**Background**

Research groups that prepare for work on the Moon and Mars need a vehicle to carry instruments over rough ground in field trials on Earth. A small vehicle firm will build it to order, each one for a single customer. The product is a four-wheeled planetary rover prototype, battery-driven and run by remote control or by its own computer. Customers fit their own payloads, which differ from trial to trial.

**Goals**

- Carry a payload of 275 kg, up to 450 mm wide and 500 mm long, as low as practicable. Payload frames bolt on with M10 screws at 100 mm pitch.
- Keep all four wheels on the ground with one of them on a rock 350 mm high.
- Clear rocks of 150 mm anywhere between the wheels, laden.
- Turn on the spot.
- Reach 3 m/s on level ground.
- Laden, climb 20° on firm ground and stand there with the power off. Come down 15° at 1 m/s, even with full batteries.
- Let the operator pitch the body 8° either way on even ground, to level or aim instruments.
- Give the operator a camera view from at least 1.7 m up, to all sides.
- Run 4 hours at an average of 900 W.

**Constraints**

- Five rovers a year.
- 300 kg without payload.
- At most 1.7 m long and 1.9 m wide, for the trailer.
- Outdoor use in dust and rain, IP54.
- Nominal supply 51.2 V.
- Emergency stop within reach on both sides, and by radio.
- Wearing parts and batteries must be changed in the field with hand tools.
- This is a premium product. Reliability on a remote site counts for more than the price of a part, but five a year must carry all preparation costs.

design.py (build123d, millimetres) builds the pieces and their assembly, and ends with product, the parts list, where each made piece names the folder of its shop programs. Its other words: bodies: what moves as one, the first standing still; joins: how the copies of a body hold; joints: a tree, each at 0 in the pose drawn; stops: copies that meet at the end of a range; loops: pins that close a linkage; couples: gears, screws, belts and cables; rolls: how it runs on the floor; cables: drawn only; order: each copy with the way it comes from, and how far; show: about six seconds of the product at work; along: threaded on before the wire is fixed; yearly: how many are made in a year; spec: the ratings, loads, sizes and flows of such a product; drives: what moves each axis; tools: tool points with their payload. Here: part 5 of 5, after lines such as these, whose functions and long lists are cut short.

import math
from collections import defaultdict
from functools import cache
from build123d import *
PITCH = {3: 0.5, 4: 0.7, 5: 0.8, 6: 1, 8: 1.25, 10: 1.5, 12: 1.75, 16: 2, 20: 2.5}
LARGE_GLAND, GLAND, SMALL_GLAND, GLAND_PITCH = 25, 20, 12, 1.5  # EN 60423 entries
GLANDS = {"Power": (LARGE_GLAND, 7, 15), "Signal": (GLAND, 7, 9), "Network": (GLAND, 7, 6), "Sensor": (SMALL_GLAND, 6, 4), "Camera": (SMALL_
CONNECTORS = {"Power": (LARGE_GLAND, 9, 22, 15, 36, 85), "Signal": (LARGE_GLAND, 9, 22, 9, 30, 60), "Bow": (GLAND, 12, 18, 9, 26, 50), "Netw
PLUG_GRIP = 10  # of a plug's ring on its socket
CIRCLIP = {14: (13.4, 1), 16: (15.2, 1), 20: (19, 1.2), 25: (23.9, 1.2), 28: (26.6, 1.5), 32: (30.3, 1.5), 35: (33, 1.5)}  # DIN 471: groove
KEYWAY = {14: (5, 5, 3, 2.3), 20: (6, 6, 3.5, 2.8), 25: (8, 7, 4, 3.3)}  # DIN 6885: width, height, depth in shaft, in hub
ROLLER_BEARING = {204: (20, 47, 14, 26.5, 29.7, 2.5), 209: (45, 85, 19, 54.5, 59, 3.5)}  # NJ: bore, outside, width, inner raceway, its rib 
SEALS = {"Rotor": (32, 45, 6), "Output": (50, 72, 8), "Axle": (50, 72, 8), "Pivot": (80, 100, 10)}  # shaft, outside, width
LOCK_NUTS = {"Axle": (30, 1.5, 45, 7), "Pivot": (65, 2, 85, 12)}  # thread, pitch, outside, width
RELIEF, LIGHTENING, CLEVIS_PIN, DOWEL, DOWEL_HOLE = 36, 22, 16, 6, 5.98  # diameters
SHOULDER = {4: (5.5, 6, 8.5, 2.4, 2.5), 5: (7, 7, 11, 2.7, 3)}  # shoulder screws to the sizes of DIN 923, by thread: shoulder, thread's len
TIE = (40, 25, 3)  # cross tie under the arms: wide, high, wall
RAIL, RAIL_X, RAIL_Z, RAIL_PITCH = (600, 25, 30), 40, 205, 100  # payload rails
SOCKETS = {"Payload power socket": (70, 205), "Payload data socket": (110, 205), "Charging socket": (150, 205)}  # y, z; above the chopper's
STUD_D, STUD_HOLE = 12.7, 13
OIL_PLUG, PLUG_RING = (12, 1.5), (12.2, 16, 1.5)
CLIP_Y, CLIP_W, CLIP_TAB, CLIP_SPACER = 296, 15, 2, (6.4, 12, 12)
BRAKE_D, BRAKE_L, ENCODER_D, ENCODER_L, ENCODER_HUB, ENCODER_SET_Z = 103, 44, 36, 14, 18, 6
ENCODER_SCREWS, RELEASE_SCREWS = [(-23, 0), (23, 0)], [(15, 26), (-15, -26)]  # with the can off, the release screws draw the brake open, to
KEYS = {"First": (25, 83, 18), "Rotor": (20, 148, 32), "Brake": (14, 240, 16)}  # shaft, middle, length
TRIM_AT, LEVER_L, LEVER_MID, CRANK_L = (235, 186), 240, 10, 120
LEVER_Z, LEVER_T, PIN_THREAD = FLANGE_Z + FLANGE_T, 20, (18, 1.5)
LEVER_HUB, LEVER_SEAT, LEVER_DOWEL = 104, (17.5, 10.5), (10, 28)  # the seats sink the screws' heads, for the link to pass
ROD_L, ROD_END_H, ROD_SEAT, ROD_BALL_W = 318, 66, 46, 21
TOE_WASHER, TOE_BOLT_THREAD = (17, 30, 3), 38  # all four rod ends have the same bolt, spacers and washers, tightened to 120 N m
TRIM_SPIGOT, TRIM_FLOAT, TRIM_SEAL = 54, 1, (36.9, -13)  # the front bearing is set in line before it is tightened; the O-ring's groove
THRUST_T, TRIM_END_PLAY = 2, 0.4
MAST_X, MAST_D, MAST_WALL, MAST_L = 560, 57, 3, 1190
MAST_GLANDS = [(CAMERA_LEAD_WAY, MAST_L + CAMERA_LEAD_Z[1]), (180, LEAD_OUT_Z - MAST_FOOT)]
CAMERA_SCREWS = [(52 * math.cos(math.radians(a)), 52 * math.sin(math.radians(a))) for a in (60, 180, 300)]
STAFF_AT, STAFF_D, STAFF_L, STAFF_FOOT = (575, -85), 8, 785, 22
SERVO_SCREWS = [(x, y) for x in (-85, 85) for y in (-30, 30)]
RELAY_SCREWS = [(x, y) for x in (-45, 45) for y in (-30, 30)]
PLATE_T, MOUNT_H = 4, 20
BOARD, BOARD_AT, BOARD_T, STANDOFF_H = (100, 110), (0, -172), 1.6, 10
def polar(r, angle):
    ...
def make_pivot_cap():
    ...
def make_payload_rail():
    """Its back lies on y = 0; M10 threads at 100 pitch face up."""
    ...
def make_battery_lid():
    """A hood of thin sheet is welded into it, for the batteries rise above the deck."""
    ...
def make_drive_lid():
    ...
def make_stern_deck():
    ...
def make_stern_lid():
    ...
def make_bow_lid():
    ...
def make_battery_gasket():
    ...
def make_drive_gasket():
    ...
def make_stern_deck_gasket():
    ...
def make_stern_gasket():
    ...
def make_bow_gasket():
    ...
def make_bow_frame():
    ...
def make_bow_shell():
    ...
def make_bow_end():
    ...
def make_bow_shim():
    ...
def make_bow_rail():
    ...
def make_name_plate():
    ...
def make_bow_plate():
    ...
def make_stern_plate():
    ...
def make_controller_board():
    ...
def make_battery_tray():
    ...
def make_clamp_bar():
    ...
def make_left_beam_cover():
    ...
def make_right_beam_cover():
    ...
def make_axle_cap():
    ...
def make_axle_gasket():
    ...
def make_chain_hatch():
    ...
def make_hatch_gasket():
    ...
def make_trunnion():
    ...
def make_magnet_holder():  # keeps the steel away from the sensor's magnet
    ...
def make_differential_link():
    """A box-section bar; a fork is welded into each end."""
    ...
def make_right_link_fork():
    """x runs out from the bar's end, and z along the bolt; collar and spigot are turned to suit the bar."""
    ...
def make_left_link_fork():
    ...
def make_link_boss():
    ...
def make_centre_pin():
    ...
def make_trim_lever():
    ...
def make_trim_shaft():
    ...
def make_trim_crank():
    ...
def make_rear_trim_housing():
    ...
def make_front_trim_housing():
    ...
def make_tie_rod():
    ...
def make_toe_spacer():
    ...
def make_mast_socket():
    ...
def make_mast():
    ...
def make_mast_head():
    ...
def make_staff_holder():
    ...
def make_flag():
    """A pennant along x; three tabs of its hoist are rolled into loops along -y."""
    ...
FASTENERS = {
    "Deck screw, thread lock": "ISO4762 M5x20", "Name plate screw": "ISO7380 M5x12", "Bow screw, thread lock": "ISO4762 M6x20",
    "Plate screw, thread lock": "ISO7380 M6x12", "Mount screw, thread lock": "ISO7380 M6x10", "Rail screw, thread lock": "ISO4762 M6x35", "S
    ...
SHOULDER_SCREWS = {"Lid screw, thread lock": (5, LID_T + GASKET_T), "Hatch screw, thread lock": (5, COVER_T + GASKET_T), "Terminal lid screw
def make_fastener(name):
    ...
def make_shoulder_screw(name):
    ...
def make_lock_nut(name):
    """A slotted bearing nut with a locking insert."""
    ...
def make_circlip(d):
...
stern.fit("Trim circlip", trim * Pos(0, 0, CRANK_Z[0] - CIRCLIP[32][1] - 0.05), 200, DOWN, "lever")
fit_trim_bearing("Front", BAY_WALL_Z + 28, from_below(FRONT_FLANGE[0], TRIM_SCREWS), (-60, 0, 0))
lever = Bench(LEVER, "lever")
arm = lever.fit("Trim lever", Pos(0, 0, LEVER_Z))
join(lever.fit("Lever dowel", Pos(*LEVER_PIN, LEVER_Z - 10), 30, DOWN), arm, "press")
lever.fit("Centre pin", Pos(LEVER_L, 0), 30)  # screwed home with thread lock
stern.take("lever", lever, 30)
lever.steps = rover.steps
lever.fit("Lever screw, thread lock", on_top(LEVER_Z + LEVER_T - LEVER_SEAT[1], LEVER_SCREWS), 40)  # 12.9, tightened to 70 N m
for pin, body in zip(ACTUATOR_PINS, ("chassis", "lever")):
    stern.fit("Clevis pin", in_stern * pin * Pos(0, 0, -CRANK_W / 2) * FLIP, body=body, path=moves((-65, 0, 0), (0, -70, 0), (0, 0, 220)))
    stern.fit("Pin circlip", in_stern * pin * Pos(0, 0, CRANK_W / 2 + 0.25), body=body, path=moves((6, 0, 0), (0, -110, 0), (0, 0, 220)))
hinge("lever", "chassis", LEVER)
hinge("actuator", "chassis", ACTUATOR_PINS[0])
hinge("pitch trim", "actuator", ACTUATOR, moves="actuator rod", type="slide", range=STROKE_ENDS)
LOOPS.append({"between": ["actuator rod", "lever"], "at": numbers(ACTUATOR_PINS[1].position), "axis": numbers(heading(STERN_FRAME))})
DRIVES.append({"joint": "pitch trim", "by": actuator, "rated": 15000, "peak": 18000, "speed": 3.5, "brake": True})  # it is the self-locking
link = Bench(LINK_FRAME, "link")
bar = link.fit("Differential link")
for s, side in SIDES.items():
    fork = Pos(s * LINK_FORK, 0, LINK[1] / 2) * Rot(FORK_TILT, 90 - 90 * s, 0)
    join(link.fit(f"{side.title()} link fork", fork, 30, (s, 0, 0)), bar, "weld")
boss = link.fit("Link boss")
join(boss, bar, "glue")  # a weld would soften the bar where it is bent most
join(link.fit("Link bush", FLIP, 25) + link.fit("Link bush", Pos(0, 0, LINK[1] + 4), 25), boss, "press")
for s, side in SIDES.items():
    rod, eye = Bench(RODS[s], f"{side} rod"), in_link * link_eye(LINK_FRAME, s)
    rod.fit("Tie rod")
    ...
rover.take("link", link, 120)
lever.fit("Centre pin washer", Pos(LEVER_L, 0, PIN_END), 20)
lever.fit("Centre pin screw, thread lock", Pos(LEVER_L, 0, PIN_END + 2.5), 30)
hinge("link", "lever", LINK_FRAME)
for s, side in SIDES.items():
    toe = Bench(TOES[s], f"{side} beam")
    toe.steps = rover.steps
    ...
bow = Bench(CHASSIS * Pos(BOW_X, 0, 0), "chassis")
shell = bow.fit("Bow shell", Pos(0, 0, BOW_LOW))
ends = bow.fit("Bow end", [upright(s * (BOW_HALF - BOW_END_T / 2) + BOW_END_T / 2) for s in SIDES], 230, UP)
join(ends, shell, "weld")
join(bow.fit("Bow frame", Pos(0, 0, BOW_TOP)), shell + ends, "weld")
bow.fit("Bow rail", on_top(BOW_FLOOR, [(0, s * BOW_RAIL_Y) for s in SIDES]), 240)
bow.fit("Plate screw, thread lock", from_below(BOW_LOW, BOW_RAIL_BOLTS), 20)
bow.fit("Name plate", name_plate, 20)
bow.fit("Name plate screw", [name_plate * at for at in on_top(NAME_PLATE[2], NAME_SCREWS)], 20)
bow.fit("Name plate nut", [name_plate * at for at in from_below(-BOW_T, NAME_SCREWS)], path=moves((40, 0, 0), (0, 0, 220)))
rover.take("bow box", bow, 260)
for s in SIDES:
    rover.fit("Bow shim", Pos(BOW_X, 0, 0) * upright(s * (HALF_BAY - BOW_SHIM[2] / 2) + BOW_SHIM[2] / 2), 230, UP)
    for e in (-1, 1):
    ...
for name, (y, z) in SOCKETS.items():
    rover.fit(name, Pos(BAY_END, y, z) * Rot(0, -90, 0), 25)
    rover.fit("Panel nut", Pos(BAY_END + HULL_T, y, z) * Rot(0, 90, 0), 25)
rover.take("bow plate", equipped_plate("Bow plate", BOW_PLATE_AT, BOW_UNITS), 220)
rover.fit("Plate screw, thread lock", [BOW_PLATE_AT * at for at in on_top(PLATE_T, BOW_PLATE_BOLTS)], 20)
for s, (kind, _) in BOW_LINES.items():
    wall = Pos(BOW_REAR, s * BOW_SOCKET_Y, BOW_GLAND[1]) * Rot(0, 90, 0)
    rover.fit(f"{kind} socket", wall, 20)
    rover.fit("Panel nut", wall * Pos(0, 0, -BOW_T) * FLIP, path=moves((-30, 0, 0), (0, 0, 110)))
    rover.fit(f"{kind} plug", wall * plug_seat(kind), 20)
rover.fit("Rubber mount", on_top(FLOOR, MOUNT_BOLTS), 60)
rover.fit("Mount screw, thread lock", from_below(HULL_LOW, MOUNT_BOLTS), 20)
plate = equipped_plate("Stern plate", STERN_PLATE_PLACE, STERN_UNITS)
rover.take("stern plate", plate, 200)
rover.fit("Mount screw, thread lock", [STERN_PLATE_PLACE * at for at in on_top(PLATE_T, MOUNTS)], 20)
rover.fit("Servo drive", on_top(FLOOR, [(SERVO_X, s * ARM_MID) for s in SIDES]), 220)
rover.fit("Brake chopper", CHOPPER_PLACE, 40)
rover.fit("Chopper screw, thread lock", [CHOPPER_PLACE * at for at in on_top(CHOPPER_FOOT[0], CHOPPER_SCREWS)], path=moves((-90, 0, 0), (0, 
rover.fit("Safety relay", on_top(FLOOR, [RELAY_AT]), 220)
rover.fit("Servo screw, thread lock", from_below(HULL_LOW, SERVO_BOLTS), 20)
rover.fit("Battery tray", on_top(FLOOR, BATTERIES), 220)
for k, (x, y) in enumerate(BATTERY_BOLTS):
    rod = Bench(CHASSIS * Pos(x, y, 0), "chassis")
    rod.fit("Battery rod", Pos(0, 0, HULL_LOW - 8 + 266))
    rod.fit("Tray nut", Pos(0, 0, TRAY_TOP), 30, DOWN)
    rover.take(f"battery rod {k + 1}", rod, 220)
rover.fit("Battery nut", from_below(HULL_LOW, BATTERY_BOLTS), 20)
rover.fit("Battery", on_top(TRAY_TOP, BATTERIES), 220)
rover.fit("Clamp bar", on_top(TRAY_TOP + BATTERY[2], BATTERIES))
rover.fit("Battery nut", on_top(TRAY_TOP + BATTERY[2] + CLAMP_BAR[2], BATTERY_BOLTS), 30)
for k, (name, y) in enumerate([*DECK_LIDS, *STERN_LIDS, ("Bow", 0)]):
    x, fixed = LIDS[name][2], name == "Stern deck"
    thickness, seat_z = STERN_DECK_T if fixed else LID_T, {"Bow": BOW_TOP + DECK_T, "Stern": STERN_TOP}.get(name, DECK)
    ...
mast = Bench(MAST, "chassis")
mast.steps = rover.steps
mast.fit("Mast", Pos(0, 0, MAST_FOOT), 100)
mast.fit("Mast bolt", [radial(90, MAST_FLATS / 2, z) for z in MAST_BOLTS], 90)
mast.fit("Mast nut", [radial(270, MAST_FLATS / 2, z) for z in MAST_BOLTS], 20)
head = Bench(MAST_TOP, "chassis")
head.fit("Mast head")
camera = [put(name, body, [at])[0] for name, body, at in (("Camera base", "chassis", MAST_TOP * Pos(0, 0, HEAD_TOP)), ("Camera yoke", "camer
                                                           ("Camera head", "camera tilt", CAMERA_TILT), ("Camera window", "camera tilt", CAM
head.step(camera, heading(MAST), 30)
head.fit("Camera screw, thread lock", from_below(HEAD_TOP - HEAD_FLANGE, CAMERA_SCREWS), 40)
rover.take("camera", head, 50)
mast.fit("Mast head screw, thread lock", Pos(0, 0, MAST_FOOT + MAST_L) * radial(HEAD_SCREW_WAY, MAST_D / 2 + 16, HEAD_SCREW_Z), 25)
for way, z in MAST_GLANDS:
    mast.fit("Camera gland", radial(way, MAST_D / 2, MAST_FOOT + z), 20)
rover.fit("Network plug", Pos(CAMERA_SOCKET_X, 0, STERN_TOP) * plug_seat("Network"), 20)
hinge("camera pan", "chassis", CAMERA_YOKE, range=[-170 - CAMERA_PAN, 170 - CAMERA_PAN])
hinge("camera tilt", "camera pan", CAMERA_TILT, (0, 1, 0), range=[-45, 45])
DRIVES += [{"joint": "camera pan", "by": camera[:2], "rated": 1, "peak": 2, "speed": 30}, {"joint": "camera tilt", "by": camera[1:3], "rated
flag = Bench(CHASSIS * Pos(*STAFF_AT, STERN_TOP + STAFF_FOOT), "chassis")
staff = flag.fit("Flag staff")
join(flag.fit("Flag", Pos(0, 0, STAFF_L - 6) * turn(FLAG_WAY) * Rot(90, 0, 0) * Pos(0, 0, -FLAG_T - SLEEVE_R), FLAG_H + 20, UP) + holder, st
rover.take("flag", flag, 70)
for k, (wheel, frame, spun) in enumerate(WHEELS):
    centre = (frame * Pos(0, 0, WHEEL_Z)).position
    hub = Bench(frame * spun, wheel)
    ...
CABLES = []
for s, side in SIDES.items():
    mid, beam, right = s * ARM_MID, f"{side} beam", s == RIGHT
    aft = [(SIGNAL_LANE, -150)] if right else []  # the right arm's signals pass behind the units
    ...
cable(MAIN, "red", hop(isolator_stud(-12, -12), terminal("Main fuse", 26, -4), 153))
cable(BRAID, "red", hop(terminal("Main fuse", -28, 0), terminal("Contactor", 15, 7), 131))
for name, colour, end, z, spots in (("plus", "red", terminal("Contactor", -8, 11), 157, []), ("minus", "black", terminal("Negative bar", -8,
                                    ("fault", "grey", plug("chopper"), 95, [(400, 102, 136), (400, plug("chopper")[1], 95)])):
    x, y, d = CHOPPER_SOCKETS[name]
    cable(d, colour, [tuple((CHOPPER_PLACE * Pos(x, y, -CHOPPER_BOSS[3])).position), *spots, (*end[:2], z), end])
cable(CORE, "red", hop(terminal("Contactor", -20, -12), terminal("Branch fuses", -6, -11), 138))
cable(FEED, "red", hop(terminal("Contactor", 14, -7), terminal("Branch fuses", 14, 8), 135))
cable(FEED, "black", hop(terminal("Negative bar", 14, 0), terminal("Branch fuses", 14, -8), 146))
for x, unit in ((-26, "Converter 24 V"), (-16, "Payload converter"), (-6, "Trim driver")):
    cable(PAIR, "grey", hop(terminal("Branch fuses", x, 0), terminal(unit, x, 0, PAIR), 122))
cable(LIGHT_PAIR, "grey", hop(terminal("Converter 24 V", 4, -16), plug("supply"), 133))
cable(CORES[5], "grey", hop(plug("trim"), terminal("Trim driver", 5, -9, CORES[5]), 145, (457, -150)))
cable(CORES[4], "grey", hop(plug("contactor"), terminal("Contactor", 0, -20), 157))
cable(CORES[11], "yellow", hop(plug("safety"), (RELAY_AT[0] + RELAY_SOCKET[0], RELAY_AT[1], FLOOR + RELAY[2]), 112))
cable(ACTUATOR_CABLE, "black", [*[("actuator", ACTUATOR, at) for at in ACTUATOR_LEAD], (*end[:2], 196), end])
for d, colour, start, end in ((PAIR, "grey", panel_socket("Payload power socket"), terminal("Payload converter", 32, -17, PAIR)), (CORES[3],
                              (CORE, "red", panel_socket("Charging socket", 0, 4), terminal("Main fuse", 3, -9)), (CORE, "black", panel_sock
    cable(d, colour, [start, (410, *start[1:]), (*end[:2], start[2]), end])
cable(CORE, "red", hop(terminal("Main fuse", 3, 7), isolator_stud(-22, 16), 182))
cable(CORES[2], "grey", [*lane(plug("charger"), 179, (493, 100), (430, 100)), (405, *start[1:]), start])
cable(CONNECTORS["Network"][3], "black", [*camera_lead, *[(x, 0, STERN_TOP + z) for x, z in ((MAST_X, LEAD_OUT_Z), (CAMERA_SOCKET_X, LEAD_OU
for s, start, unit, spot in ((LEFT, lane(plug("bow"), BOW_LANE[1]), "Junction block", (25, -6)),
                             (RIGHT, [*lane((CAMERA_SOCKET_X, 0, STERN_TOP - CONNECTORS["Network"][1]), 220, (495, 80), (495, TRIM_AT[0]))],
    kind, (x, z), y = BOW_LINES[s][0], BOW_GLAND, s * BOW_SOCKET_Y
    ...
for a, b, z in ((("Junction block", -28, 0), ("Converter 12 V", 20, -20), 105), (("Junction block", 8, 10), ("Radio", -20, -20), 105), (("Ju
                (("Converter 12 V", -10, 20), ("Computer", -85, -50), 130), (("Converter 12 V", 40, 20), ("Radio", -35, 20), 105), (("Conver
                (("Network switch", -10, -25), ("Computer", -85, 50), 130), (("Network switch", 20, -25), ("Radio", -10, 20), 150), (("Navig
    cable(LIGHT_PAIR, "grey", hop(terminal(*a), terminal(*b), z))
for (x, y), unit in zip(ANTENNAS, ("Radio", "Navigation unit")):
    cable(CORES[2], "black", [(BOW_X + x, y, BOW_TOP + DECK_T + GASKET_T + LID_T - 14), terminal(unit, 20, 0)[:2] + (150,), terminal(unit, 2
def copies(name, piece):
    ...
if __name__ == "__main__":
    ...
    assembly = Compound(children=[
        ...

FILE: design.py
        *[at * piece for at, piece in copies("Cover cord", make_cover_cord())],  # Cover cord
        *[at * piece for at, piece in copies("Left beam cover", make_left_beam_cover())],  # Left beam cover
        *[at * piece for at, piece in copies("Right beam cover", make_right_beam_cover())],  # Right beam cover
        *[at * piece for at, piece in copies("Cover screw, thread lock", make_fastener("Cover screw, thread lock"))],  # Cover screw, thread lock
        *[at * piece for at, piece in copies("Axle gasket", make_axle_gasket())],  # Axle gasket
        *[at * piece for at, piece in copies("Axle cap", make_axle_cap())],  # Axle cap
        *[at * piece for at, piece in copies("Hatch screw, thread lock", make_shoulder_screw("Hatch screw, thread lock"))],  # Hatch screw, thread lock
        *[at * piece for at, piece in copies("Hatch gasket", make_hatch_gasket())],  # Hatch gasket
        *[at * piece for at, piece in copies("Chain hatch", make_chain_hatch())],  # Chain hatch
        *[at * piece for at, piece in copies("Grease nipple", make_grease_nipple())],  # Grease nipple
        *[at * piece for at, piece in copies("Case vent", make_case_vent())],  # Case vent
        *[at * piece for at, piece in copies("Trunnion", make_trunnion())],  # Trunnion
        *[at * piece for at, piece in copies("Trunnion screw, thread lock", make_fastener("Trunnion screw, thread lock"))],  # Trunnion screw, thread lock
        *[at * piece for at, piece in copies("Magnet holder", make_magnet_holder())],  # Magnet holder
        *[at * piece for at, piece in copies("Magnet", make_magnet())],  # Magnet
        *[at * piece for at, piece in copies("Power gland", make_gland("Power"))],  # Power gland
        *[at * piece for at, piece in copies("Signal gland", make_gland("Signal"))],  # Signal gland
        *[at * piece for at, piece in copies("Power plug", make_plug("Power"))],  # Power plug
        *[at * piece for at, piece in copies("Signal plug", make_plug("Signal"))],  # Signal plug
        *[at * piece for at, piece in copies("Clip spacer", make_washer(*CLIP_SPACER))],  # Clip spacer
        *[at * piece for at, piece in copies("Power clip", make_cable_clip("Power"))],  # Power clip
        *[at * piece for at, piece in copies("Signal clip", make_cable_clip("Signal"))],  # Signal clip
        *[at * piece for at, piece in copies("Clip screw, thread lock", make_fastener("Clip screw, thread lock"))],  # Clip screw, thread lock
        *[at * piece for at, piece in copies("Pivot nut", make_lock_nut("Pivot"))],  # Pivot nut
        *[at * piece for at, piece in copies("Pivot cap", make_pivot_cap())],  # Pivot cap
        *[at * piece for at, piece in copies("Pivot cap screw, thread lock", make_fastener("Pivot cap screw, thread lock"))],  # Pivot cap screw, thread lock
        *[at * piece for at, piece in copies("Angle sensor", make_angle_sensor())],  # Angle sensor
        *[at * piece for at, piece in copies("Sensor screw, thread lock", make_fastener("Sensor screw, thread lock"))],  # Sensor screw, thread lock
        *[at * piece for at, piece in copies("Front trim housing", make_front_trim_housing())],  # Front trim housing
        *[at * piece for at, piece in copies("Front trim bush", make_flanged_bush(30, 34, 26, 42, 2))],  # Front trim bush
        *[at * piece for at, piece in copies("Housing screw, thread lock", make_fastener("Housing screw, thread lock"))],  # Housing screw, thread lock
        *[at * piece for at, piece in copies("Rear trim housing", make_rear_trim_housing())],  # Rear trim housing
        *[at * piece for at, piece in copies("Rear trim bush", make_flanged_bush(40, 44, 30, 52, 2))],  # Rear trim bush
        *[at * piece for at, piece in copies("Actuator", make_actuator())],  # Actuator
        *[at * piece for at, piece in copies("Actuator rod", make_actuator_rod())],  # Actuator rod
        *[at * piece for at, piece in copies("Trim crank", make_trim_crank())],  # Trim crank
        *[at * piece for at, piece in copies("Thrust washer", make_washer(40.2, 56, THRUST_T))],  # Thrust washer
        *[at * piece for at, piece in copies("Trim shaft", make_trim_shaft())],  # Trim shaft
        *[at * piece for at, piece in copies("Shaft O-ring", make_o_ring(TRIM_SEAL[0]))],  # Shaft O-ring
        *[at * piece for at, piece in copies("Trim circlip", make_circlip(32))],  # Trim circlip
        *[at * piece for at, piece in copies("Trim lever", make_trim_lever())],  # Trim lever
        *[at * piece for at, piece in copies("Lever dowel", make_dowel(*LEVER_DOWEL))],  # Lever dowel
        *[at * piece for at, piece in copies("Lever screw, thread lock", make_fastener("Lever screw, thread lock"))],  # Lever screw, thread lock
        *[at * piece for at, piece in copies("Centre pin", make_centre_pin())],  # Centre pin
        *[at * piece for at, piece in copies("Clevis pin", make_clevis_pin())],  # Clevis pin
        *[at * piece for at, piece in copies("Pin circlip", make_circlip(CLEVIS_PIN))],  # Pin circlip
        *[at * piece for at, piece in copies("Differential link", make_differential_link())],  # Differential link
        *[at * piece for at, piece in copies("Link boss", make_link_boss())],  # Link boss
        *[at * piece for at, piece in copies("Link bush", make_flanged_bush(25, 28, 21.5, 35, 1.5))],  # Link bush
        *[at * piece for at, piece in copies("Left link fork", make_left_link_fork())],  # Left link fork
        *[at * piece for at, piece in copies("Right link fork", make_right_link_fork())],  # Right link fork
        *[at * piece for at, piece in copies("Tie rod", make_tie_rod())],  # Tie rod
        *[at * piece for at, piece in copies("Rod end", make_rod_end())],  # Rod end
        *[at * piece for at, piece in copies("Rod end ball", make_rod_end_ball())],  # Rod end ball
        *[at * piece for at, piece in copies("Jam nut", make_fastener("Jam nut"))],  # Jam nut
        *[at * piece for at, piece in copies("Centre pin washer", make_washer(10.5, 30, 2.5))],  # Centre pin washer
        *[at * piece for at, piece in copies("Centre pin screw, thread lock", make_fastener("Centre pin screw, thread lock"))],  # Centre pin screw, thread lock
        *[at * piece for at, piece in copies("Toe spacer", make_toe_spacer())],  # Toe spacer
        *[at * piece for at, piece in copies("Toe bolt", make_fastener("Toe bolt"))],  # Toe bolt
        *[at * piece for at, piece in copies("Toe washer", make_washer(*TOE_WASHER))],  # Toe washer
        *[at * piece for at, piece in copies("Rod nut", make_fastener("Rod nut"))],  # Rod nut
        *[at * piece for at, piece in copies("Bow shell", make_bow_shell())],  # Bow shell
        *[at * piece for at, piece in copies("Bow end", make_bow_end())],  # Bow end
        *[at * piece for at, piece in copies("Bow frame", make_bow_frame())],  # Bow frame
        *[at * piece for at, piece in copies("Bow rail", make_bow_rail())],  # Bow rail
        *[at * piece for at, piece in copies("Plate screw, thread lock", make_fastener("Plate screw, thread lock"))],  # Plate screw, thread lock
        *[at * piece for at, piece in copies("Name plate", make_name_plate())],  # Name plate
        *[at * piece for at, piece in copies("Name plate screw", make_fastener("Name plate screw"))],  # Name plate screw
        *[at * piece for at, piece in copies("Name plate nut", make_fastener("Name plate nut"))],  # Name plate nut
        *[at * piece for at, piece in copies("Bow shim", make_bow_shim())],  # Bow shim
        *[at * piece for at, piece in copies("Bow screw, thread lock", make_fastener("Bow screw, thread lock"))],  # Bow screw, thread lock
        *[at * piece for at, piece in copies("Sensor gland", make_gland("Sensor"))],  # Sensor gland
        *[at * piece for at, piece in copies("Breather", make_breather())],  # Breather
        *[at * piece for at, piece in copies("Panel nut", make_panel_nut(GLAND, 24, 3))],  # Panel nut
        *[at * piece for at, piece in copies("Payload rail", make_payload_rail())],  # Payload rail
        *[at * piece for at, piece in copies("Rail screw, thread lock", make_fastener("Rail screw, thread lock"))],  # Rail screw, thread lock
        *[at * piece for at, piece in copies("Payload power socket", make_panel_socket())],  # Payload power socket
        *[at * piece for at, piece in copies("Payload data socket", make_panel_socket())],  # Payload data socket
        *[at * piece for at, piece in copies("Charging socket", make_panel_socket())],  # Charging socket
        *[at * piece for at, piece in copies("Bow plate", make_bow_plate())],  # Bow plate
        *[at * piece for at, piece in copies("Computer", make_unit("Computer"))],  # Computer
        *[at * piece for at, piece in copies("Network switch", make_unit("Network switch"))],  # Network switch
        *[at * piece for at, piece in copies("Radio", make_unit("Radio"))],  # Radio
        *[at * piece for at, piece in copies("Navigation unit", make_unit("Navigation unit"))],  # Navigation unit
        *[at * piece for at, piece in copies("Converter 12 V", make_unit("Converter 12 V"))],  # Converter 12 V
        *[at * piece for at, piece in copies("Junction block", make_unit("Junction block"))],  # Junction block
        *[at * piece for at, piece in copies("Unit screw, thread lock", make_fastener("Unit screw, thread lock"))],  # Unit screw, thread lock
        *[at * piece for at, piece in copies("Network gland", make_gland("Network"))],  # Network gland
        *[at * piece for at, piece in copies("Bow socket", make_socket("Bow"))],  # Bow socket
        *[at * piece for at, piece in copies("Bow plug", make_plug("Bow"))],  # Bow plug
        *[at * piece for at, piece in copies("Network socket", make_socket("Network"))],  # Network socket
        *[at * piece for at, piece in copies("Network plug", make_plug("Network"))],  # Network plug
        *[at * piece for at, piece in copies("Rubber mount", make_rubber_mount())],  # Rubber mount
        *[at * piece for at, piece in copies("Mount screw, thread lock", make_fastener("Mount screw, thread lock"))],  # Mount screw, thread lock
        *[at * piece for at, piece in copies("Stern plate", make_stern_plate())],  # Stern plate
        *[at * piece for at, piece in copies("Branch fuses", make_unit("Branch fuses"))],  # Branch fuses
        *[at * piece for at, piece in copies("Converter 24 V", make_unit("Converter 24 V"))],  # Converter 24 V
        *[at * piece for at, piece in copies("Payload converter", make_unit("Payload converter"))],  # Payload converter
        *[at * piece for at, piece in copies("Trim driver", make_unit("Trim driver"))],  # Trim driver
        *[at * piece for at, piece in copies("Contactor", make_unit("Contactor"))],  # Contactor
        *[at * piece for at, piece in copies("Main fuse", make_unit("Main fuse"))],  # Main fuse
        *[at * piece for at, piece in copies("Negative bar", make_unit("Negative bar"))],  # Negative bar
        *[at * piece for at, piece in copies("Standoff", make_standoff())],  # Standoff
        *[at * piece for at, piece in copies("Controller board", make_controller_board())],  # Controller board
        *[at * piece for at, piece in copies("Board screw, thread lock", make_fastener("Board screw, thread lock"))],  # Board screw, thread lock
        *[at * piece for at, piece in copies("Servo drive", make_servo_drive())],  # Servo drive
        *[at * piece for at, piece in copies("Brake chopper", make_brake_chopper())],  # Brake chopper
        *[at * piece for at, piece in copies("Chopper screw, thread lock", make_fastener("Chopper screw, thread lock"))],  # Chopper screw, thread lock
        *[at * piece for at, piece in copies("Safety relay", make_safety_relay())],  # Safety relay
        *[at * piece for at, piece in copies("Servo screw, thread lock", make_fastener("Servo screw, thread lock"))],  # Servo screw, thread lock
        *[at * piece for at, piece in copies("Battery tray", make_battery_tray())],  # Battery tray
        *[at * piece for at, piece in copies("Battery rod", make_fastener("Battery rod"))],  # Battery rod
        *[at * piece for at, piece in copies("Tray nut", make_fastener("Tray nut"))],  # Tray nut
        *[at * piece for at, piece in copies("Battery nut", make_fastener("Battery nut"))],  # Battery nut
        *[at * piece for at, piece in copies("Battery", make_battery())],  # Battery
        *[at * piece for at, piece in copies("Clamp bar", make_clamp_bar())],  # Clamp bar
        *[at * piece for at, piece in copies("Battery gasket", make_battery_gasket())],  # Battery gasket
        *[at * piece for at, piece in copies("Battery lid", make_battery_lid())],  # Battery lid
        *[at * piece for at, piece in copies("Lid screw, thread lock", make_shoulder_screw("Lid screw, thread lock"))],  # Lid screw, thread lock
        *[at * piece for at, piece in copies("Drive gasket", make_drive_gasket())],  # Drive gasket
        *[at * piece for at, piece in copies("Drive lid", make_drive_lid())],  # Drive lid
        *[at * piece for at, piece in copies("Stop button", make_stop_button())],  # Stop button
        *[at * piece for at, piece in copies("Stop contact", make_switch_block(30))],  # Stop contact
        *[at * piece for at, piece in copies("Stern deck gasket", make_stern_deck_gasket())],  # Stern deck gasket
        *[at * piece for at, piece in copies("Stern deck", make_stern_deck())],  # Stern deck
        *[at * piece for at, piece in copies("Stern gasket", make_stern_gasket())],  # Stern gasket
        *[at * piece for at, piece in copies("Stern lid", make_stern_lid())],  # Stern lid
        *[at * piece for at, piece in copies("Isolator key", make_isolator_key())],  # Isolator key
        *[at * piece for at, piece in copies("Isolator", make_switch_block(54))],  # Isolator
        *[at * piece for at, piece in copies("Camera gland", make_gland("Camera"))],  # Camera gland
        *[at * piece for at, piece in copies("Mast socket", make_mast_socket())],  # Mast socket
        *[at * piece for at, piece in copies("Staff holder", make_staff_holder())],  # Staff holder
        *[at * piece for at, piece in copies("Mast screw, thread lock", make_fastener("Mast screw, thread lock"))],  # Mast screw, thread lock
        *[at * piece for at, piece in copies("Deck screw, thread lock", make_fastener("Deck screw, thread lock"))],  # Deck screw, thread lock
        *[at * piece for at, piece in copies("Bow gasket", make_bow_gasket())],  # Bow gasket
        *[at * piece for at, piece in copies("Bow lid", make_bow_lid())],  # Bow lid
        *[at * piece for at, piece in copies("Antenna", make_antenna())],  # Antenna
        *[at * piece for at, piece in copies("Antenna nut", make_panel_nut(12, 17, 5))],  # Antenna nut
        *[at * piece for at, piece in copies("Mast", make_mast())],  # Mast
        *[at * piece for at, piece in copies("Mast bolt", make_fastener("Mast bolt"))],  # Mast bolt
        *[at * piece for at, piece in copies("Mast nut", make_fastener("Mast nut"))],  # Mast nut
        *[at * piece for at, piece in copies("Mast head", make_mast_head())],  # Mast head
        *[at * piece for at, piece in copies("Camera base", make_camera_base())],  # Camera base
        *[at * piece for at, piece in copies("Camera yoke", make_camera_yoke())],  # Camera yoke
        *[at * piece for at, piece in copies("Camera head", make_camera_head())],  # Camera head
        *[at * piece for at, piece in copies("Camera window", make_camera_window())],  # Camera window
        *[at * piece for at, piece in copies("Camera screw, thread lock", make_fastener("Camera screw, thread lock"))],  # Camera screw, thread lock
        *[at * piece for at, piece in copies("Mast head screw, thread lock", make_fastener("Mast head screw, thread lock"))],  # Mast head screw, thread lock
        *[at * piece for at, piece in copies("Flag staff", make_flag_staff())],  # Flag staff
        *[at * piece for at, piece in copies("Flag", make_flag())],  # Flag
        *[at * piece for at, piece in copies("Tyre", make_tyre())],  # Tyre
        *[at * piece for at, piece in copies("Rim", make_rim())],  # Rim
        *[at * piece for at, piece in copies("Wheel nut", make_wheel_nut())],  # Wheel nut
    ])


def made(material, finish, *names):
    return {name: {"folder": name.lower().replace(" ", "_"), "material": material, "finish": finish} for name in names}


def thread(male, d, pitch, start, end, x=0, y=0):
    return {"male": male, "d": d, "pitch": pitch, "from": [x, y, start], "to": [x, y, end]}


def radial_thread(d, pitch, angle, outside, inside, z):
    return {"male": False, "d": d, "pitch": pitch, "from": [*polar(outside, angle), z], "to": [*polar(inside, angle), z]}


def bought(name, material, finish, grams, *threads, **words):
    return {"bought": name, "material": material, "finish": finish, "grams": grams, **({"threads": list(threads)} if threads else {}), **words}


BLACK, STEEL, RACE, BRIGHT = "#24262b paint", "ground steel", "bearing steel 100Cr6", "zinc steel"
WHEEL_NAME, MOTOR_NAME = "wheel: 24 x 10-8 chevron tyre, 28 kPa, on an 8 x 7 steel rim", "frameless motor 115 x 50, 48 V, 10 poles, wound for 8.2 N m at 3000 rpm, 6500 rpm with field weakening, Hall sensors and thermistor"
BRAKE_NAME, ENCODER_NAME = "spring-applied brake, size 08 with holding springs, 12 N m, 24 V 25 W, for holding and emergency stops, with friction plate and two hand-release screws", "incremental encoder 1024 lines, 5 V, bore 10"
ACTUATOR_NAME = "linear actuator 24 V, 15 kN, holds 45 kN at rest, stroke 110, self-locking, with end switches and potentiometer"
CAMERA_NAME, ROD_END_NAME = "pan-tilt network camera 12 V 20 W, servo motors with encoders, IP66", "rod end M16, male, bore 16, 23.2 kN"
POLES = {"Power": "3 poles for 10 mm2, 75 A and 160 A for 10 s", "Signal": "17 poles", "Bow": "8 poles, 8 A", "Network": "8 poles, screened"}
STOP_NAME, ISOLATOR_NAME = "emergency stop button, mushroom 40, 2 NC contacts", "battery isolator switch 60 V 300 A, 500 A for a minute"
PIECES = {
    **made("aluminium 5052-H32", "aluminium", "Hull", "Arm wall", "Bay wall", "Bulkhead", "Outer cheek", "Inner cheek", "Deck", "Battery lid", "Drive lid", "Stern lid", "Bow lid", "Bow shell", "Bow end", "Bow shim", "Bow frame",
           "Bow plate", "Stern plate", "Battery tray"),
    **made("aluminium 5052-H32", "white paint", "Name plate"),
    **made("aluminium 6061-T6", "aluminium", "Cross tie", "Stop bar", "Pivot housing", "Pivot cap", "Payload rail", "Bow rail", "Clamp bar", "Left beam case", "Right beam case", "Left beam cover", "Right beam cover",
           "Axle cap", "Chain hatch", "Axle carrier", "Brake cover", "Rotor hub",
           "Stern deck", "Differential link", "Left link fork", "Right link fork", "Link boss", "Actuator clevis", "Rear trim housing", "Front trim housing", "Mast socket", "Staff holder", "Magnet holder"),
    **made("aluminium 6061-T6", BLACK, "Gear case", "Motor case", "End shield", "Terminal lid", "Cable post"),
    **made("acetal (POM)", "black plastic", "Chain slipper"),
    **made("aluminium 6061-T6", "#76808e paint", "Mast"),
    **made("aluminium 6061-T6", "white paint", "Mast head"),
    **made("foam", "black foam", "Battery gasket", "Drive gasket", "Stern deck gasket", "Stern gasket", "Bow gasket", "Terminal gasket", "Axle gasket", "Hatch gasket"),  # closed-cell neoprene
    **made("alloy steel 42CrMo4", BLACK, "Trunnion", "Axle", "Trim lever"),
    **made("alloy steel 42CrMo4", BRIGHT, "Trim shaft", "Centre pin", "Toe spacer"),
    **made("alloy steel 42CrMo4", "blackened steel", "Trim crank"),
    **made("steel C45", "blackened steel", "Axle sprocket", "Axle spacer", "Cone spacer"),
    **made("steel C45", BRIGHT, "Tie rod"),
    **made("case-hardening steel 16MnCr5", STEEL, "Drive shaft", "Rotor shaft", "First pinion", "Second pinion", "First wheel", "Second wheel", "Output wheel"),  # the flanks stay as hobbed and hardened, not ground
    **made("fabric", "white fabric", "Flag"),
    **made("FR4", "green plastic", "Controller board"),
    **{name: {"bought": size, "finish": "black zinc flake" if name.startswith(("Name plate screw", "Case screw", "Drive screw", "Brake cover screw")) else "stainless steel" if size.startswith("ISO7380") else "zinc flake"} for name, size in FASTENERS.items()},
    "Dowel": {"bought": "ISO2338 6x20"}, "Lever dowel": {"bought": "ISO2338 10x28"}, "Cover O-ring": {"bought": "ORING 108x2"}, "Shaft O-ring": {"bought": "ORING 36x2"}, "Carrier O-ring": {"bought": "ORING 110x2"},
    "Gasket stop": {"bought": "ISO7089 M5", "finish": "stainless steel"}, "Toe washer": {"bought": "ISO7089 M16", "finish": "zinc flake"},
    "Toe bolt": bought("hexagon bolt ISO 4014 M16 x 90, 8.8, plain shank", "bolt steel 23MnB4", "zinc flake", 175, thread(True, 16, PITCH[16], -90, TOE_BOLT_THREAD - 90)),
    **{name: bought(f"low-head shoulder screw M{d} x {grip}, DIN 923 with hexagon socket, A2", "stainless steel 304", "blackened steel" if name.startswith("Terminal") else "stainless steel", round(d * (grip + 14) / 24, 1),
                    thread(True, d, PITCH[d], -grip - SHOULDER[d][1], -grip)) for name, (d, grip) in SHOULDER_SCREWS.items()},
    "Axle washer": bought("hardened washer ISO 7089 31 x 56 x 4", "steel C45", BRIGHT, 54),
    "Hub shim": bought("support washer DIN 988 S 20 x 28 x 2", "spring steel", STEEL, 5),
    "Wave washer": bought("wave spring washer for a 40 mm bearing, 2.7 high when free, 60 N", "spring steel", "blackened steel", 1.4, flexible=True),
    **{name + ring_name: {"bought": f"BEARING {size}"} for name, size in (("Rotor bearing", 6204), ("Tail bearing", 6203)) for ring_name in ("", " inner ring")},  # shielded, greased for life, clearance C3
    **{name + ring_name: bought("cylindrical roller bearing NJ {} E C3, {} x {} x {}, static rating {} kN".format(size, *ROLLER_BEARING[size][:3], rating), RACE, STEEL, grams)
       for name, size, rating, masses in (("Output bearing", 209, 64, (320, 120)), ("Gear bearing", 204, 22, (83, 29))) for ring_name, grams in zip(("", " inner ring"), masses)},
    **{f"Axle bearing {part}": bought("taper roller bearing 32008, 40 x 68 x 19", RACE, STEEL, grams) for part, grams in (("cup", 89), ("cone", 181))},
    **{f"Pivot bearing {part}": bought("taper roller bearing 32013, 65 x 100 x 23", RACE, STEEL, grams) for part, grams in (("cup", 200), ("cone", 420))},
    **{f"{name} seal": bought("rotary shaft seal {} x {} x {}, double lip, {}".format(*size, compound), f"rubber {compound}", "black rubber", grams)
       for (name, size), compound, grams in zip(SEALS.items(), ("FKM", "NBR", "NBR", "NBR"), (10, 24, 24, 42))},
    **{f"{name} nut": bought(f"bearing lock nut M{d} x {pitch} with locking insert", "steel C45", STEEL, grams, thread(False, d, pitch, 0, width)) for (name, (d, pitch, _, width)), grams in zip(LOCK_NUTS.items(), (43, 200))},
    **{f"{name} circlip": bought(f"shaft circlip DIN 471 {d} x {CIRCLIP[d][1]}", "spring steel", "blackened steel", round(d * CIRCLIP[d][1] / 12, 1), flexible=True) for name, d in (("Output", 35), ("Second", 28), ("First", 25), ("Rotor", 20), ("Brake", 14), ("Trim", 32), ("Pin", CLEVIS_PIN))},
    **{f"{name} key": bought(f"parallel key DIN 6885 A {KEYWAY[d][0]} x {KEYWAY[d][1]} x {length}", "steel C45", STEEL, round(KEYWAY[d][0] * KEYWAY[d][1] * length / 135)) for name, (d, _, length) in KEYS.items()},
    **{name: bought(f"flanged bronze bush {size}, self-lubricating", "sintered bronze", "bronze", grams) for name, size, grams in (("Rear trim bush", "40 x 44 x 30", 62), ("Front trim bush", "30 x 34 x 26", 42))},
    "Link bush": bought("flanged plain bush 25 x 28 x 21.5, flange 35, plastic", "filled pa6 with solid lubricant", "dark grey plastic", 4.6),
    "Magnet": bought("disc magnet 12 x 5, magnetised across its diameter, neodymium N42", "neodymium magnet", "nickel", 4.2),
    "Thrust washer": bought("bronze thrust washer 40 x 56 x 2", "sintered bronze", "bronze", 17),
    "Centre pin washer": bought("large washer ISO 7093 10.5 x 30 x 2.5", "mild steel S235", BRIGHT, 12),
    "Clevis pin": bought("hardened clevis pin 16 x 56, grooved for a circlip", "alloy steel 42CrMo4", BRIGHT, 100),
    "Rod end": bought(ROD_END_NAME, "steel C45", BRIGHT, 132, thread(True, 16, 2, ROD_END_H, ROD_END_H - 40)),
    "Rod end ball": bought(ROD_END_NAME, RACE, "chrome", 53),
    "Tie plug": bought(f"ribbed end plug for box section {TIE[0]} x {TIE[1]}", "LDPE", "grey plastic", 5),
    "Cover cord": bought("O-ring cord 2 mm, NBR, spliced to a loop", "rubber NBR", "black rubber", 9),
    "Grease nipple": bought("grease nipple M6, DIN 71412 A", "mild steel S235", BRIGHT, 3, thread(True, 6, 1, 0, -5.5)),
    "Case vent": bought("membrane vent plug M6", "stainless steel 304", "stainless steel", 3, thread(True, 6, 1, 0, -5)),
    "Filler plug": bought("filler plug M12 x 1.5 with breather valve", "brass C360", "brass", 32, thread(True, *OIL_PLUG, 0, -12)),
    "Oil plug": bought("screw plug DIN 908 M12 x 1.5", "mild steel S235", BRIGHT, 14, thread(True, *OIL_PLUG, 0, -12)),
    "Plug ring": bought("sealing ring DIN 7603 A 12 x 16 x 1.5", "copper", "copper", 1.1),
    "Buffer": bought("solid polyurethane stop buffer 50 x 20, 90 Shore A, stud M10", "TPU", "black rubber", 85, thread(True, 10, PITCH[10], 0, -28)),
    "Rubber mount": bought("rubber buffer mount 20 x 20 M6, two tapped holes", "rubber NR", "black rubber", 16, thread(False, 6, 1, 0, 7), thread(False, 6, 1, MOUNT_H, MOUNT_H - 7)),
    "Standoff": bought("hexagon standoff M3 x 10, male and female", "brass C360", "nickel", 2, thread(True, 3, 0.5, 0, -5), thread(False, 3, 0.5, STANDOFF_H, STANDOFF_H - 7)),
    **{f"{name} gland": bought(f"cable gland M{d} x 1.5, thread {length} long, for cable to {lead} mm, IP68", "stainless steel 304", "stainless steel", {LARGE_GLAND: 60, GLAND: 38, SMALL_GLAND: 12}[d], thread(True, d, GLAND_PITCH, 0, -length))
       for name, (d, length, lead) in GLANDS.items()},
    **{f"{kind} socket": bought(f"sealed keyed socket with pigtail, M{d} x 1.5, IP67, {POLES[kind]}", "brass C360", "nickel", {LARGE_GLAND: 100, GLAND: 50}[d],
                                thread(True, d, GLAND_PITCH, 0, -inside), thread(True, d, GLAND_PITCH, high, high - PLUG_GRIP - 2)) for kind, (d, inside, high, *_) in CONNECTORS.items()},
    **{f"{kind} plug": bought(f"sealed keyed cable plug with screw ring and cable clamp, IP67, {POLES[kind]}", "brass C360", "black plastic", round(across * long / 15), thread(False, d, GLAND_PITCH, 0, PLUG_GRIP))
       for kind, (d, *_, across, long) in CONNECTORS.items()},
    **{f"{kind} clip": bought(f"rubber-lined P-clip for {CONNECTORS[kind][3]} mm cable, {CLIP_W} wide", "stainless steel 304", "black rubber", 12) for kind in CLIP_Z},
    "Clip spacer": bought("spacer sleeve {} x {} x {}".format(*CLIP_SPACER), "aluminium 6061-T6", "aluminium", 3),
    "Panel nut": bought("thin panel nut M20 x 1.5, hexagon 24", "brass C360", "nickel", 4, thread(False, GLAND, GLAND_PITCH, 0, 3)),
    "Breather": bought("membrane vent plug M20 x 1.5", "stainless steel 304", "stainless steel", 30, thread(True, GLAND, GLAND_PITCH, 0, -7)),
    **{name: bought(f"sealed circular panel socket M20 with cap, {use}", "PA6-GF30", "black plastic", 30, thread(True, GLAND, GLAND_PITCH, 0, -16)) for name, use in zip(SOCKETS, ("24 V 10 A", "CAN", "touch-proof, 58 V 10 A and pilot pair"))},
    "Tyre": bought(WHEEL_NAME, "rubber NR", "#343434 rubber", 7000), "Rim": bought(WHEEL_NAME, "steel DC01", "#15171c paint", 3200),
    "Wheel stud": bought("knurled wheel stud 1/2-20 x 38", "bolt steel 23MnB4", BRIGHT, 45, thread(True, STUD_D, 1.27, -STUD_L, -14)),
    "Wheel nut": bought("flanged wheel lock nut 1/2-20", "bolt steel 23MnB4", BRIGHT, 26, thread(False, STUD_D, 1.27, 0, 16)),
    "Chain": bought("sealed O-ring roller chain 630, 19.05 mm pitch, 64 links, riveted, breaking load 48 kN", "alloy steel 42CrMo4", "blackened steel", 1900),
    "Stator": bought(MOTOR_NAME, "electrical steel M270-35A", "copper", 1470), "Rotor": bought(MOTOR_NAME, "steel C45", "nickel", 680),
    "Brake": bought(BRAKE_NAME, "steel C45", BRIGHT, 1800, *[thread(False, 3, 0.5, BRAKE_L, BRAKE_L - 8, x, y) for x, y in ENCODER_SCREWS]), "Brake hub": bought(BRAKE_NAME, "steel C45", STEEL, 85),
    "Encoder": bought(ENCODER_NAME, "PBT-GF30", "black plastic", 22), "Encoder hub": bought(ENCODER_NAME, "aluminium 6061-T6", "aluminium", 4, radial_thread(3, PITCH[3], 90, ENCODER_HUB / 2, 5, ENCODER_SET_Z)),
    "Terminal block": bought("terminal block, 3 x 175 A and 17 signal ways", "PA6", "grey plastic", 90),
    "Angle sensor": bought("absolute magnetic angle sensor 5 V, IP67", "PBT-GF30", "black plastic", 40),
    "Actuator": bought(ACTUATOR_NAME, "aluminium A380", "dark grey paint", 5400), "Actuator rod": bought(ACTUATOR_NAME, "stainless steel 304", "chrome", 900),
    "Battery": bought("lithium iron phosphate battery 51.2 V 50 Ah, 72 A and 180 A for 10 s, with protection, fuse, thermistor, touch-proof sockets, and management that reports charge, current and temperature on an isolated CAN port", "ABS", "#1d3a66 plastic", 21000),
    **{name: bought(kind, "aluminium 6061-T6", "dark grey paint", grams, *[thread(False, 5, 0.8, 0, 10, x, y) for x, y in screws]) for name, kind, screws, grams in (
        ("Servo drive", "servo drive 48 V (80 V at most) 60 A, 160 A peak, CAN, with field weakening, quick stop and safe torque off", SERVO_SCREWS, 1200),
        ("Safety relay", "two-channel safety relay 24 V in a sealed case, with cross-fault and feedback monitoring, one instant and two 1.5 s delayed contacts, 6 A", RELAY_SCREWS, 400))},
    "Brake chopper": bought("brake chopper, clamps at 60 V, 160 A, works without a supply, IP65; its resistor of 0.37 ohm, 1.5 kW without a break and 10 kW for 5 s, stands in a touch guard with a heat shield and a thermal switch",
                            "aluminium 6061-T6", "dark grey paint", 4500),
    **{name: bought(kind, "aluminium 6061-T6" if metal else "PBT-GF30", "dark grey paint" if metal else "black plastic", grams) for name, kind, metal, grams in (
        ("Branch fuses", "fuse block 58 V with negative bar, two 7.5 A fuses on one feed and a 15 A fuse on another", False, 90), ("Converter 24 V", "DC converter 48 V to 24 V 10 A, fused", True, 400),
        ("Payload converter", "DC converter 48 V to 24 V 10 A, fused", True, 400), ("Trim driver", "DC motor driver, 48 V in, 24 V 20 A out, CAN, with two-channel safe torque off", True, 120),
        ("Contactor", "contactor 80 V 300 A, coil 24 V, with precharge and mirror contact", False, 450), ("Main fuse", "fuse holder with two separate 58 V fuses: 200 A slow for the vehicle, 15 A for the charger", False, 90),
        ("Negative bar", "bus bar 400 A", False, 200), ("Computer", "fanless computer 12 V 30 W, with CAN port", True, 1600),
        ("Network switch", "network switch 12 V, 5 ports, with camera supply", True, 300), ("Radio", "data radio 2.4 GHz 12 V with two-channel remote stop relay", True, 260),
        ("Navigation unit", "inertial and satellite navigation unit 5 V, USB", True, 180), ("Converter 12 V", "DC converter 24 V to 12 V 10 A, fused", True, 350),
        ("Junction block", "junction block 24 V 8 A, 8 poles in, three keyed sockets out", False, 70))},
    "Stop button": bought(STOP_NAME, "PA6", "red plastic", 35, thread(True, 22, 1.5, 0, -14)), "Stop contact": bought(STOP_NAME, "PA6", "black plastic", 40, thread(False, 22, 1.5, 0, -13)),
    "Isolator key": bought(ISOLATOR_NAME, "PA6", "red plastic", 40, thread(True, 22, 1, 0, -24)), "Isolator": bought(ISOLATOR_NAME, "PA6", "black plastic", 240, thread(False, 22, 1, 0, -13)),
    "Antenna": bought("low-profile antenna, stud M12", "ASA", "black plastic", 70, thread(True, 12, 1, 0, -14)),
    "Antenna nut": bought("panel nut M12 x 1", "stainless steel 304", "stainless steel", 6, thread(False, 12, 1, 0, 5)),
    "Camera base": bought(CAMERA_NAME, "aluminium A380", "#c9ccd2 paint", 650, *[thread(False, 5, 0.8, 0, 11, x, y) for x, y in CAMERA_SCREWS]),
    "Camera yoke": bought(CAMERA_NAME, "aluminium A380", "#c9ccd2 paint", 280), "Camera head": bought(CAMERA_NAME, "aluminium A380", "#8d929c paint", 300), "Camera window": bought(CAMERA_NAME, "glass", "#14161f plastic", 9),
    "Flag staff": bought(f"glass-fibre rod {STAFF_D} x {STAFF_L}", "PBT-GF30", "white plastic", 75)}  # pultruded with polyester resin
PIECES["Flag"]["flexible"] = True
PIECES["Centre pin"]["threads"] = [thread(True, *PIN_THREAD, LEVER_Z, LEVER_Z + LEVER_T - 2)]
PIECES["Trim lever"]["threads"] = [thread(False, *PIN_THREAD, 0, LEVER_T, LEVER_L)]

PIECES["Mast"]["threads"] = [radial_thread(SMALL_GLAND, GLAND_PITCH, way, MAST_D / 2, MAST_D / 2 - MAST_WALL - 1, z) for way, z in MAST_GLANDS]
PARENTS = ["right beam", "left beam", "lever", "link"]

product = {
    "name": "Juno four-wheeled skid-steer planetary rover",
    "yearly": 5,
    "pieces": PIECES,
    "bodies": dict(BODIES),
    "joins": JOINS,  # rigid faces of drives, carriers, trunnions, housings and fittings also take flange sealant
    "joints": sorted(JOINTS, key=lambda joint: (PARENTS + [joint["name"]]).index(joint["name"])),
    "stops": STOPS,
    "loops": LOOPS,
    "couples": COUPLES,
    "drives": DRIVES,
    "rolls": {"along": [-1, 0, 0], "wheels": [wheel for wheel in WHEELS if wheel[0] != "left front wheel"], "driven_by": "right rear wheel"},
    "tools": [{"on": "Payload rail-1", "at": numbers((CHASSIS * Pos(RAIL_X, 0, RAIL_Z)).position), "payload_kg": 275}],  # both rails share it
    # 51.2 V: each battery (own fuse, 16 mm2) to the isolator, then 35 mm2 through the 200 A fuse to the contactor, and 16 mm2 to each servo drive and to the chopper; all return to the negative bar.
    #   Both drives take 115 A at rated torque, and 320 A at the peak, which they hold for 5 s at most.
    #   Charging: from the socket (2.5 mm2) through its own 15 A fuse to the battery side of the isolator, so that it charges switched off. Its pilot pair tells the board, which then keeps the contactor open.
    #   Branch fuses, with 2.5 mm2 pairs: from the contactor's live stud (6 mm2), 7.5 A to the 24 V converter and 7.5 A to the payload converter; from its switched stud (2.5 mm2), 15 A to the trim driver.
    #   Each battery reports charge, current and temperature on CAN (grey cable to the board). The board warns of an empty pack, stops the rover before the protection opens, and limits the current into a cold or full one.
    # 24 V, 10 A, loaded with 5.9 A: the board, and through its 8 A fuse the bow cable; behind a 4 A fuse the safety relay, both brakes and the contactor's coil. The payload socket has the other converter to itself.
    # 12 V, 10 A: computer, radio, network switch, and from the switch the camera (mast cable). 5 V and 3.3 V from the board's regulators: its controller, CAN and both angle sensors.
    # The junction block parts the bow cable: 24 V to the 12 V converter, CAN to the computer, and both stop channels to the radio's relay.
    # Each motor: its servo drive, by the 15 mm cable (3 x 10 mm2, for constant flexing) to the power plug and socket, terminal block and stator lead. Hall sensors, thermistor, encoder and brake: the same drive, by the 9 mm cable, signal plug and socket.
    # Stop: two channels from the safety relay, each through one contact of the left button, the right button (yellow cables) and the radio's relay. A short between them or to 24 V trips it, and a welded contactor blocks it.
    #   Opening either orders the drives' quick stop and takes the trim driver's torque off at once, with the batteries still on. After 1.5 s the drives' torque goes off, the brakes set, and the contactor cuts drives and trim driver off.
    #   The chopper lies on the drives' side of the contactor, and holds their link under 60 V whenever the batteries can't take the motors' current. Its 1.5 kW carry the laden rover down 15 degrees at 1.5 m/s.
    #   The board slows the rover on steeper slopes; if the resistor's thermal switch opens (grey pair to the board), it stops it and sets the brakes.
    # Brakes and contactor coil: low-side outputs of the board, fed by the relay's delayed contact; the brake pairs run in the grey CAN cables to the drives.
    # Actuator and its potentiometer: trim driver, on CAN from the board, which it passes on to the payload data socket. Angle sensors: the board's analogue inputs.
    "cables": CABLES,
    "order": rover.steps,
    "show": [{"move": {"left drive": 330, "right drive": 330, "left beam": -32, "pitch trim": -30.5, "camera pan": -90, "camera tilt": 0}, "seconds": 2.2},
             {"move": {"left drive": 330, "right drive": 330, "left beam": -35, "pitch trim": -49, "camera pan": 90, "camera tilt": -25}, "seconds": 1.6},
             {"move": {"left drive": 0, "right drive": 0, "left beam": 0, "pitch trim": 0, "camera pan": 0, "camera tilt": 0}, "seconds": 2.2}],
    "spec": {"grams": 300000, "volts": 51.2, "watts": 900, "run_hours": 4, "ip": 54, "use": "vehicle, outdoor"},
}
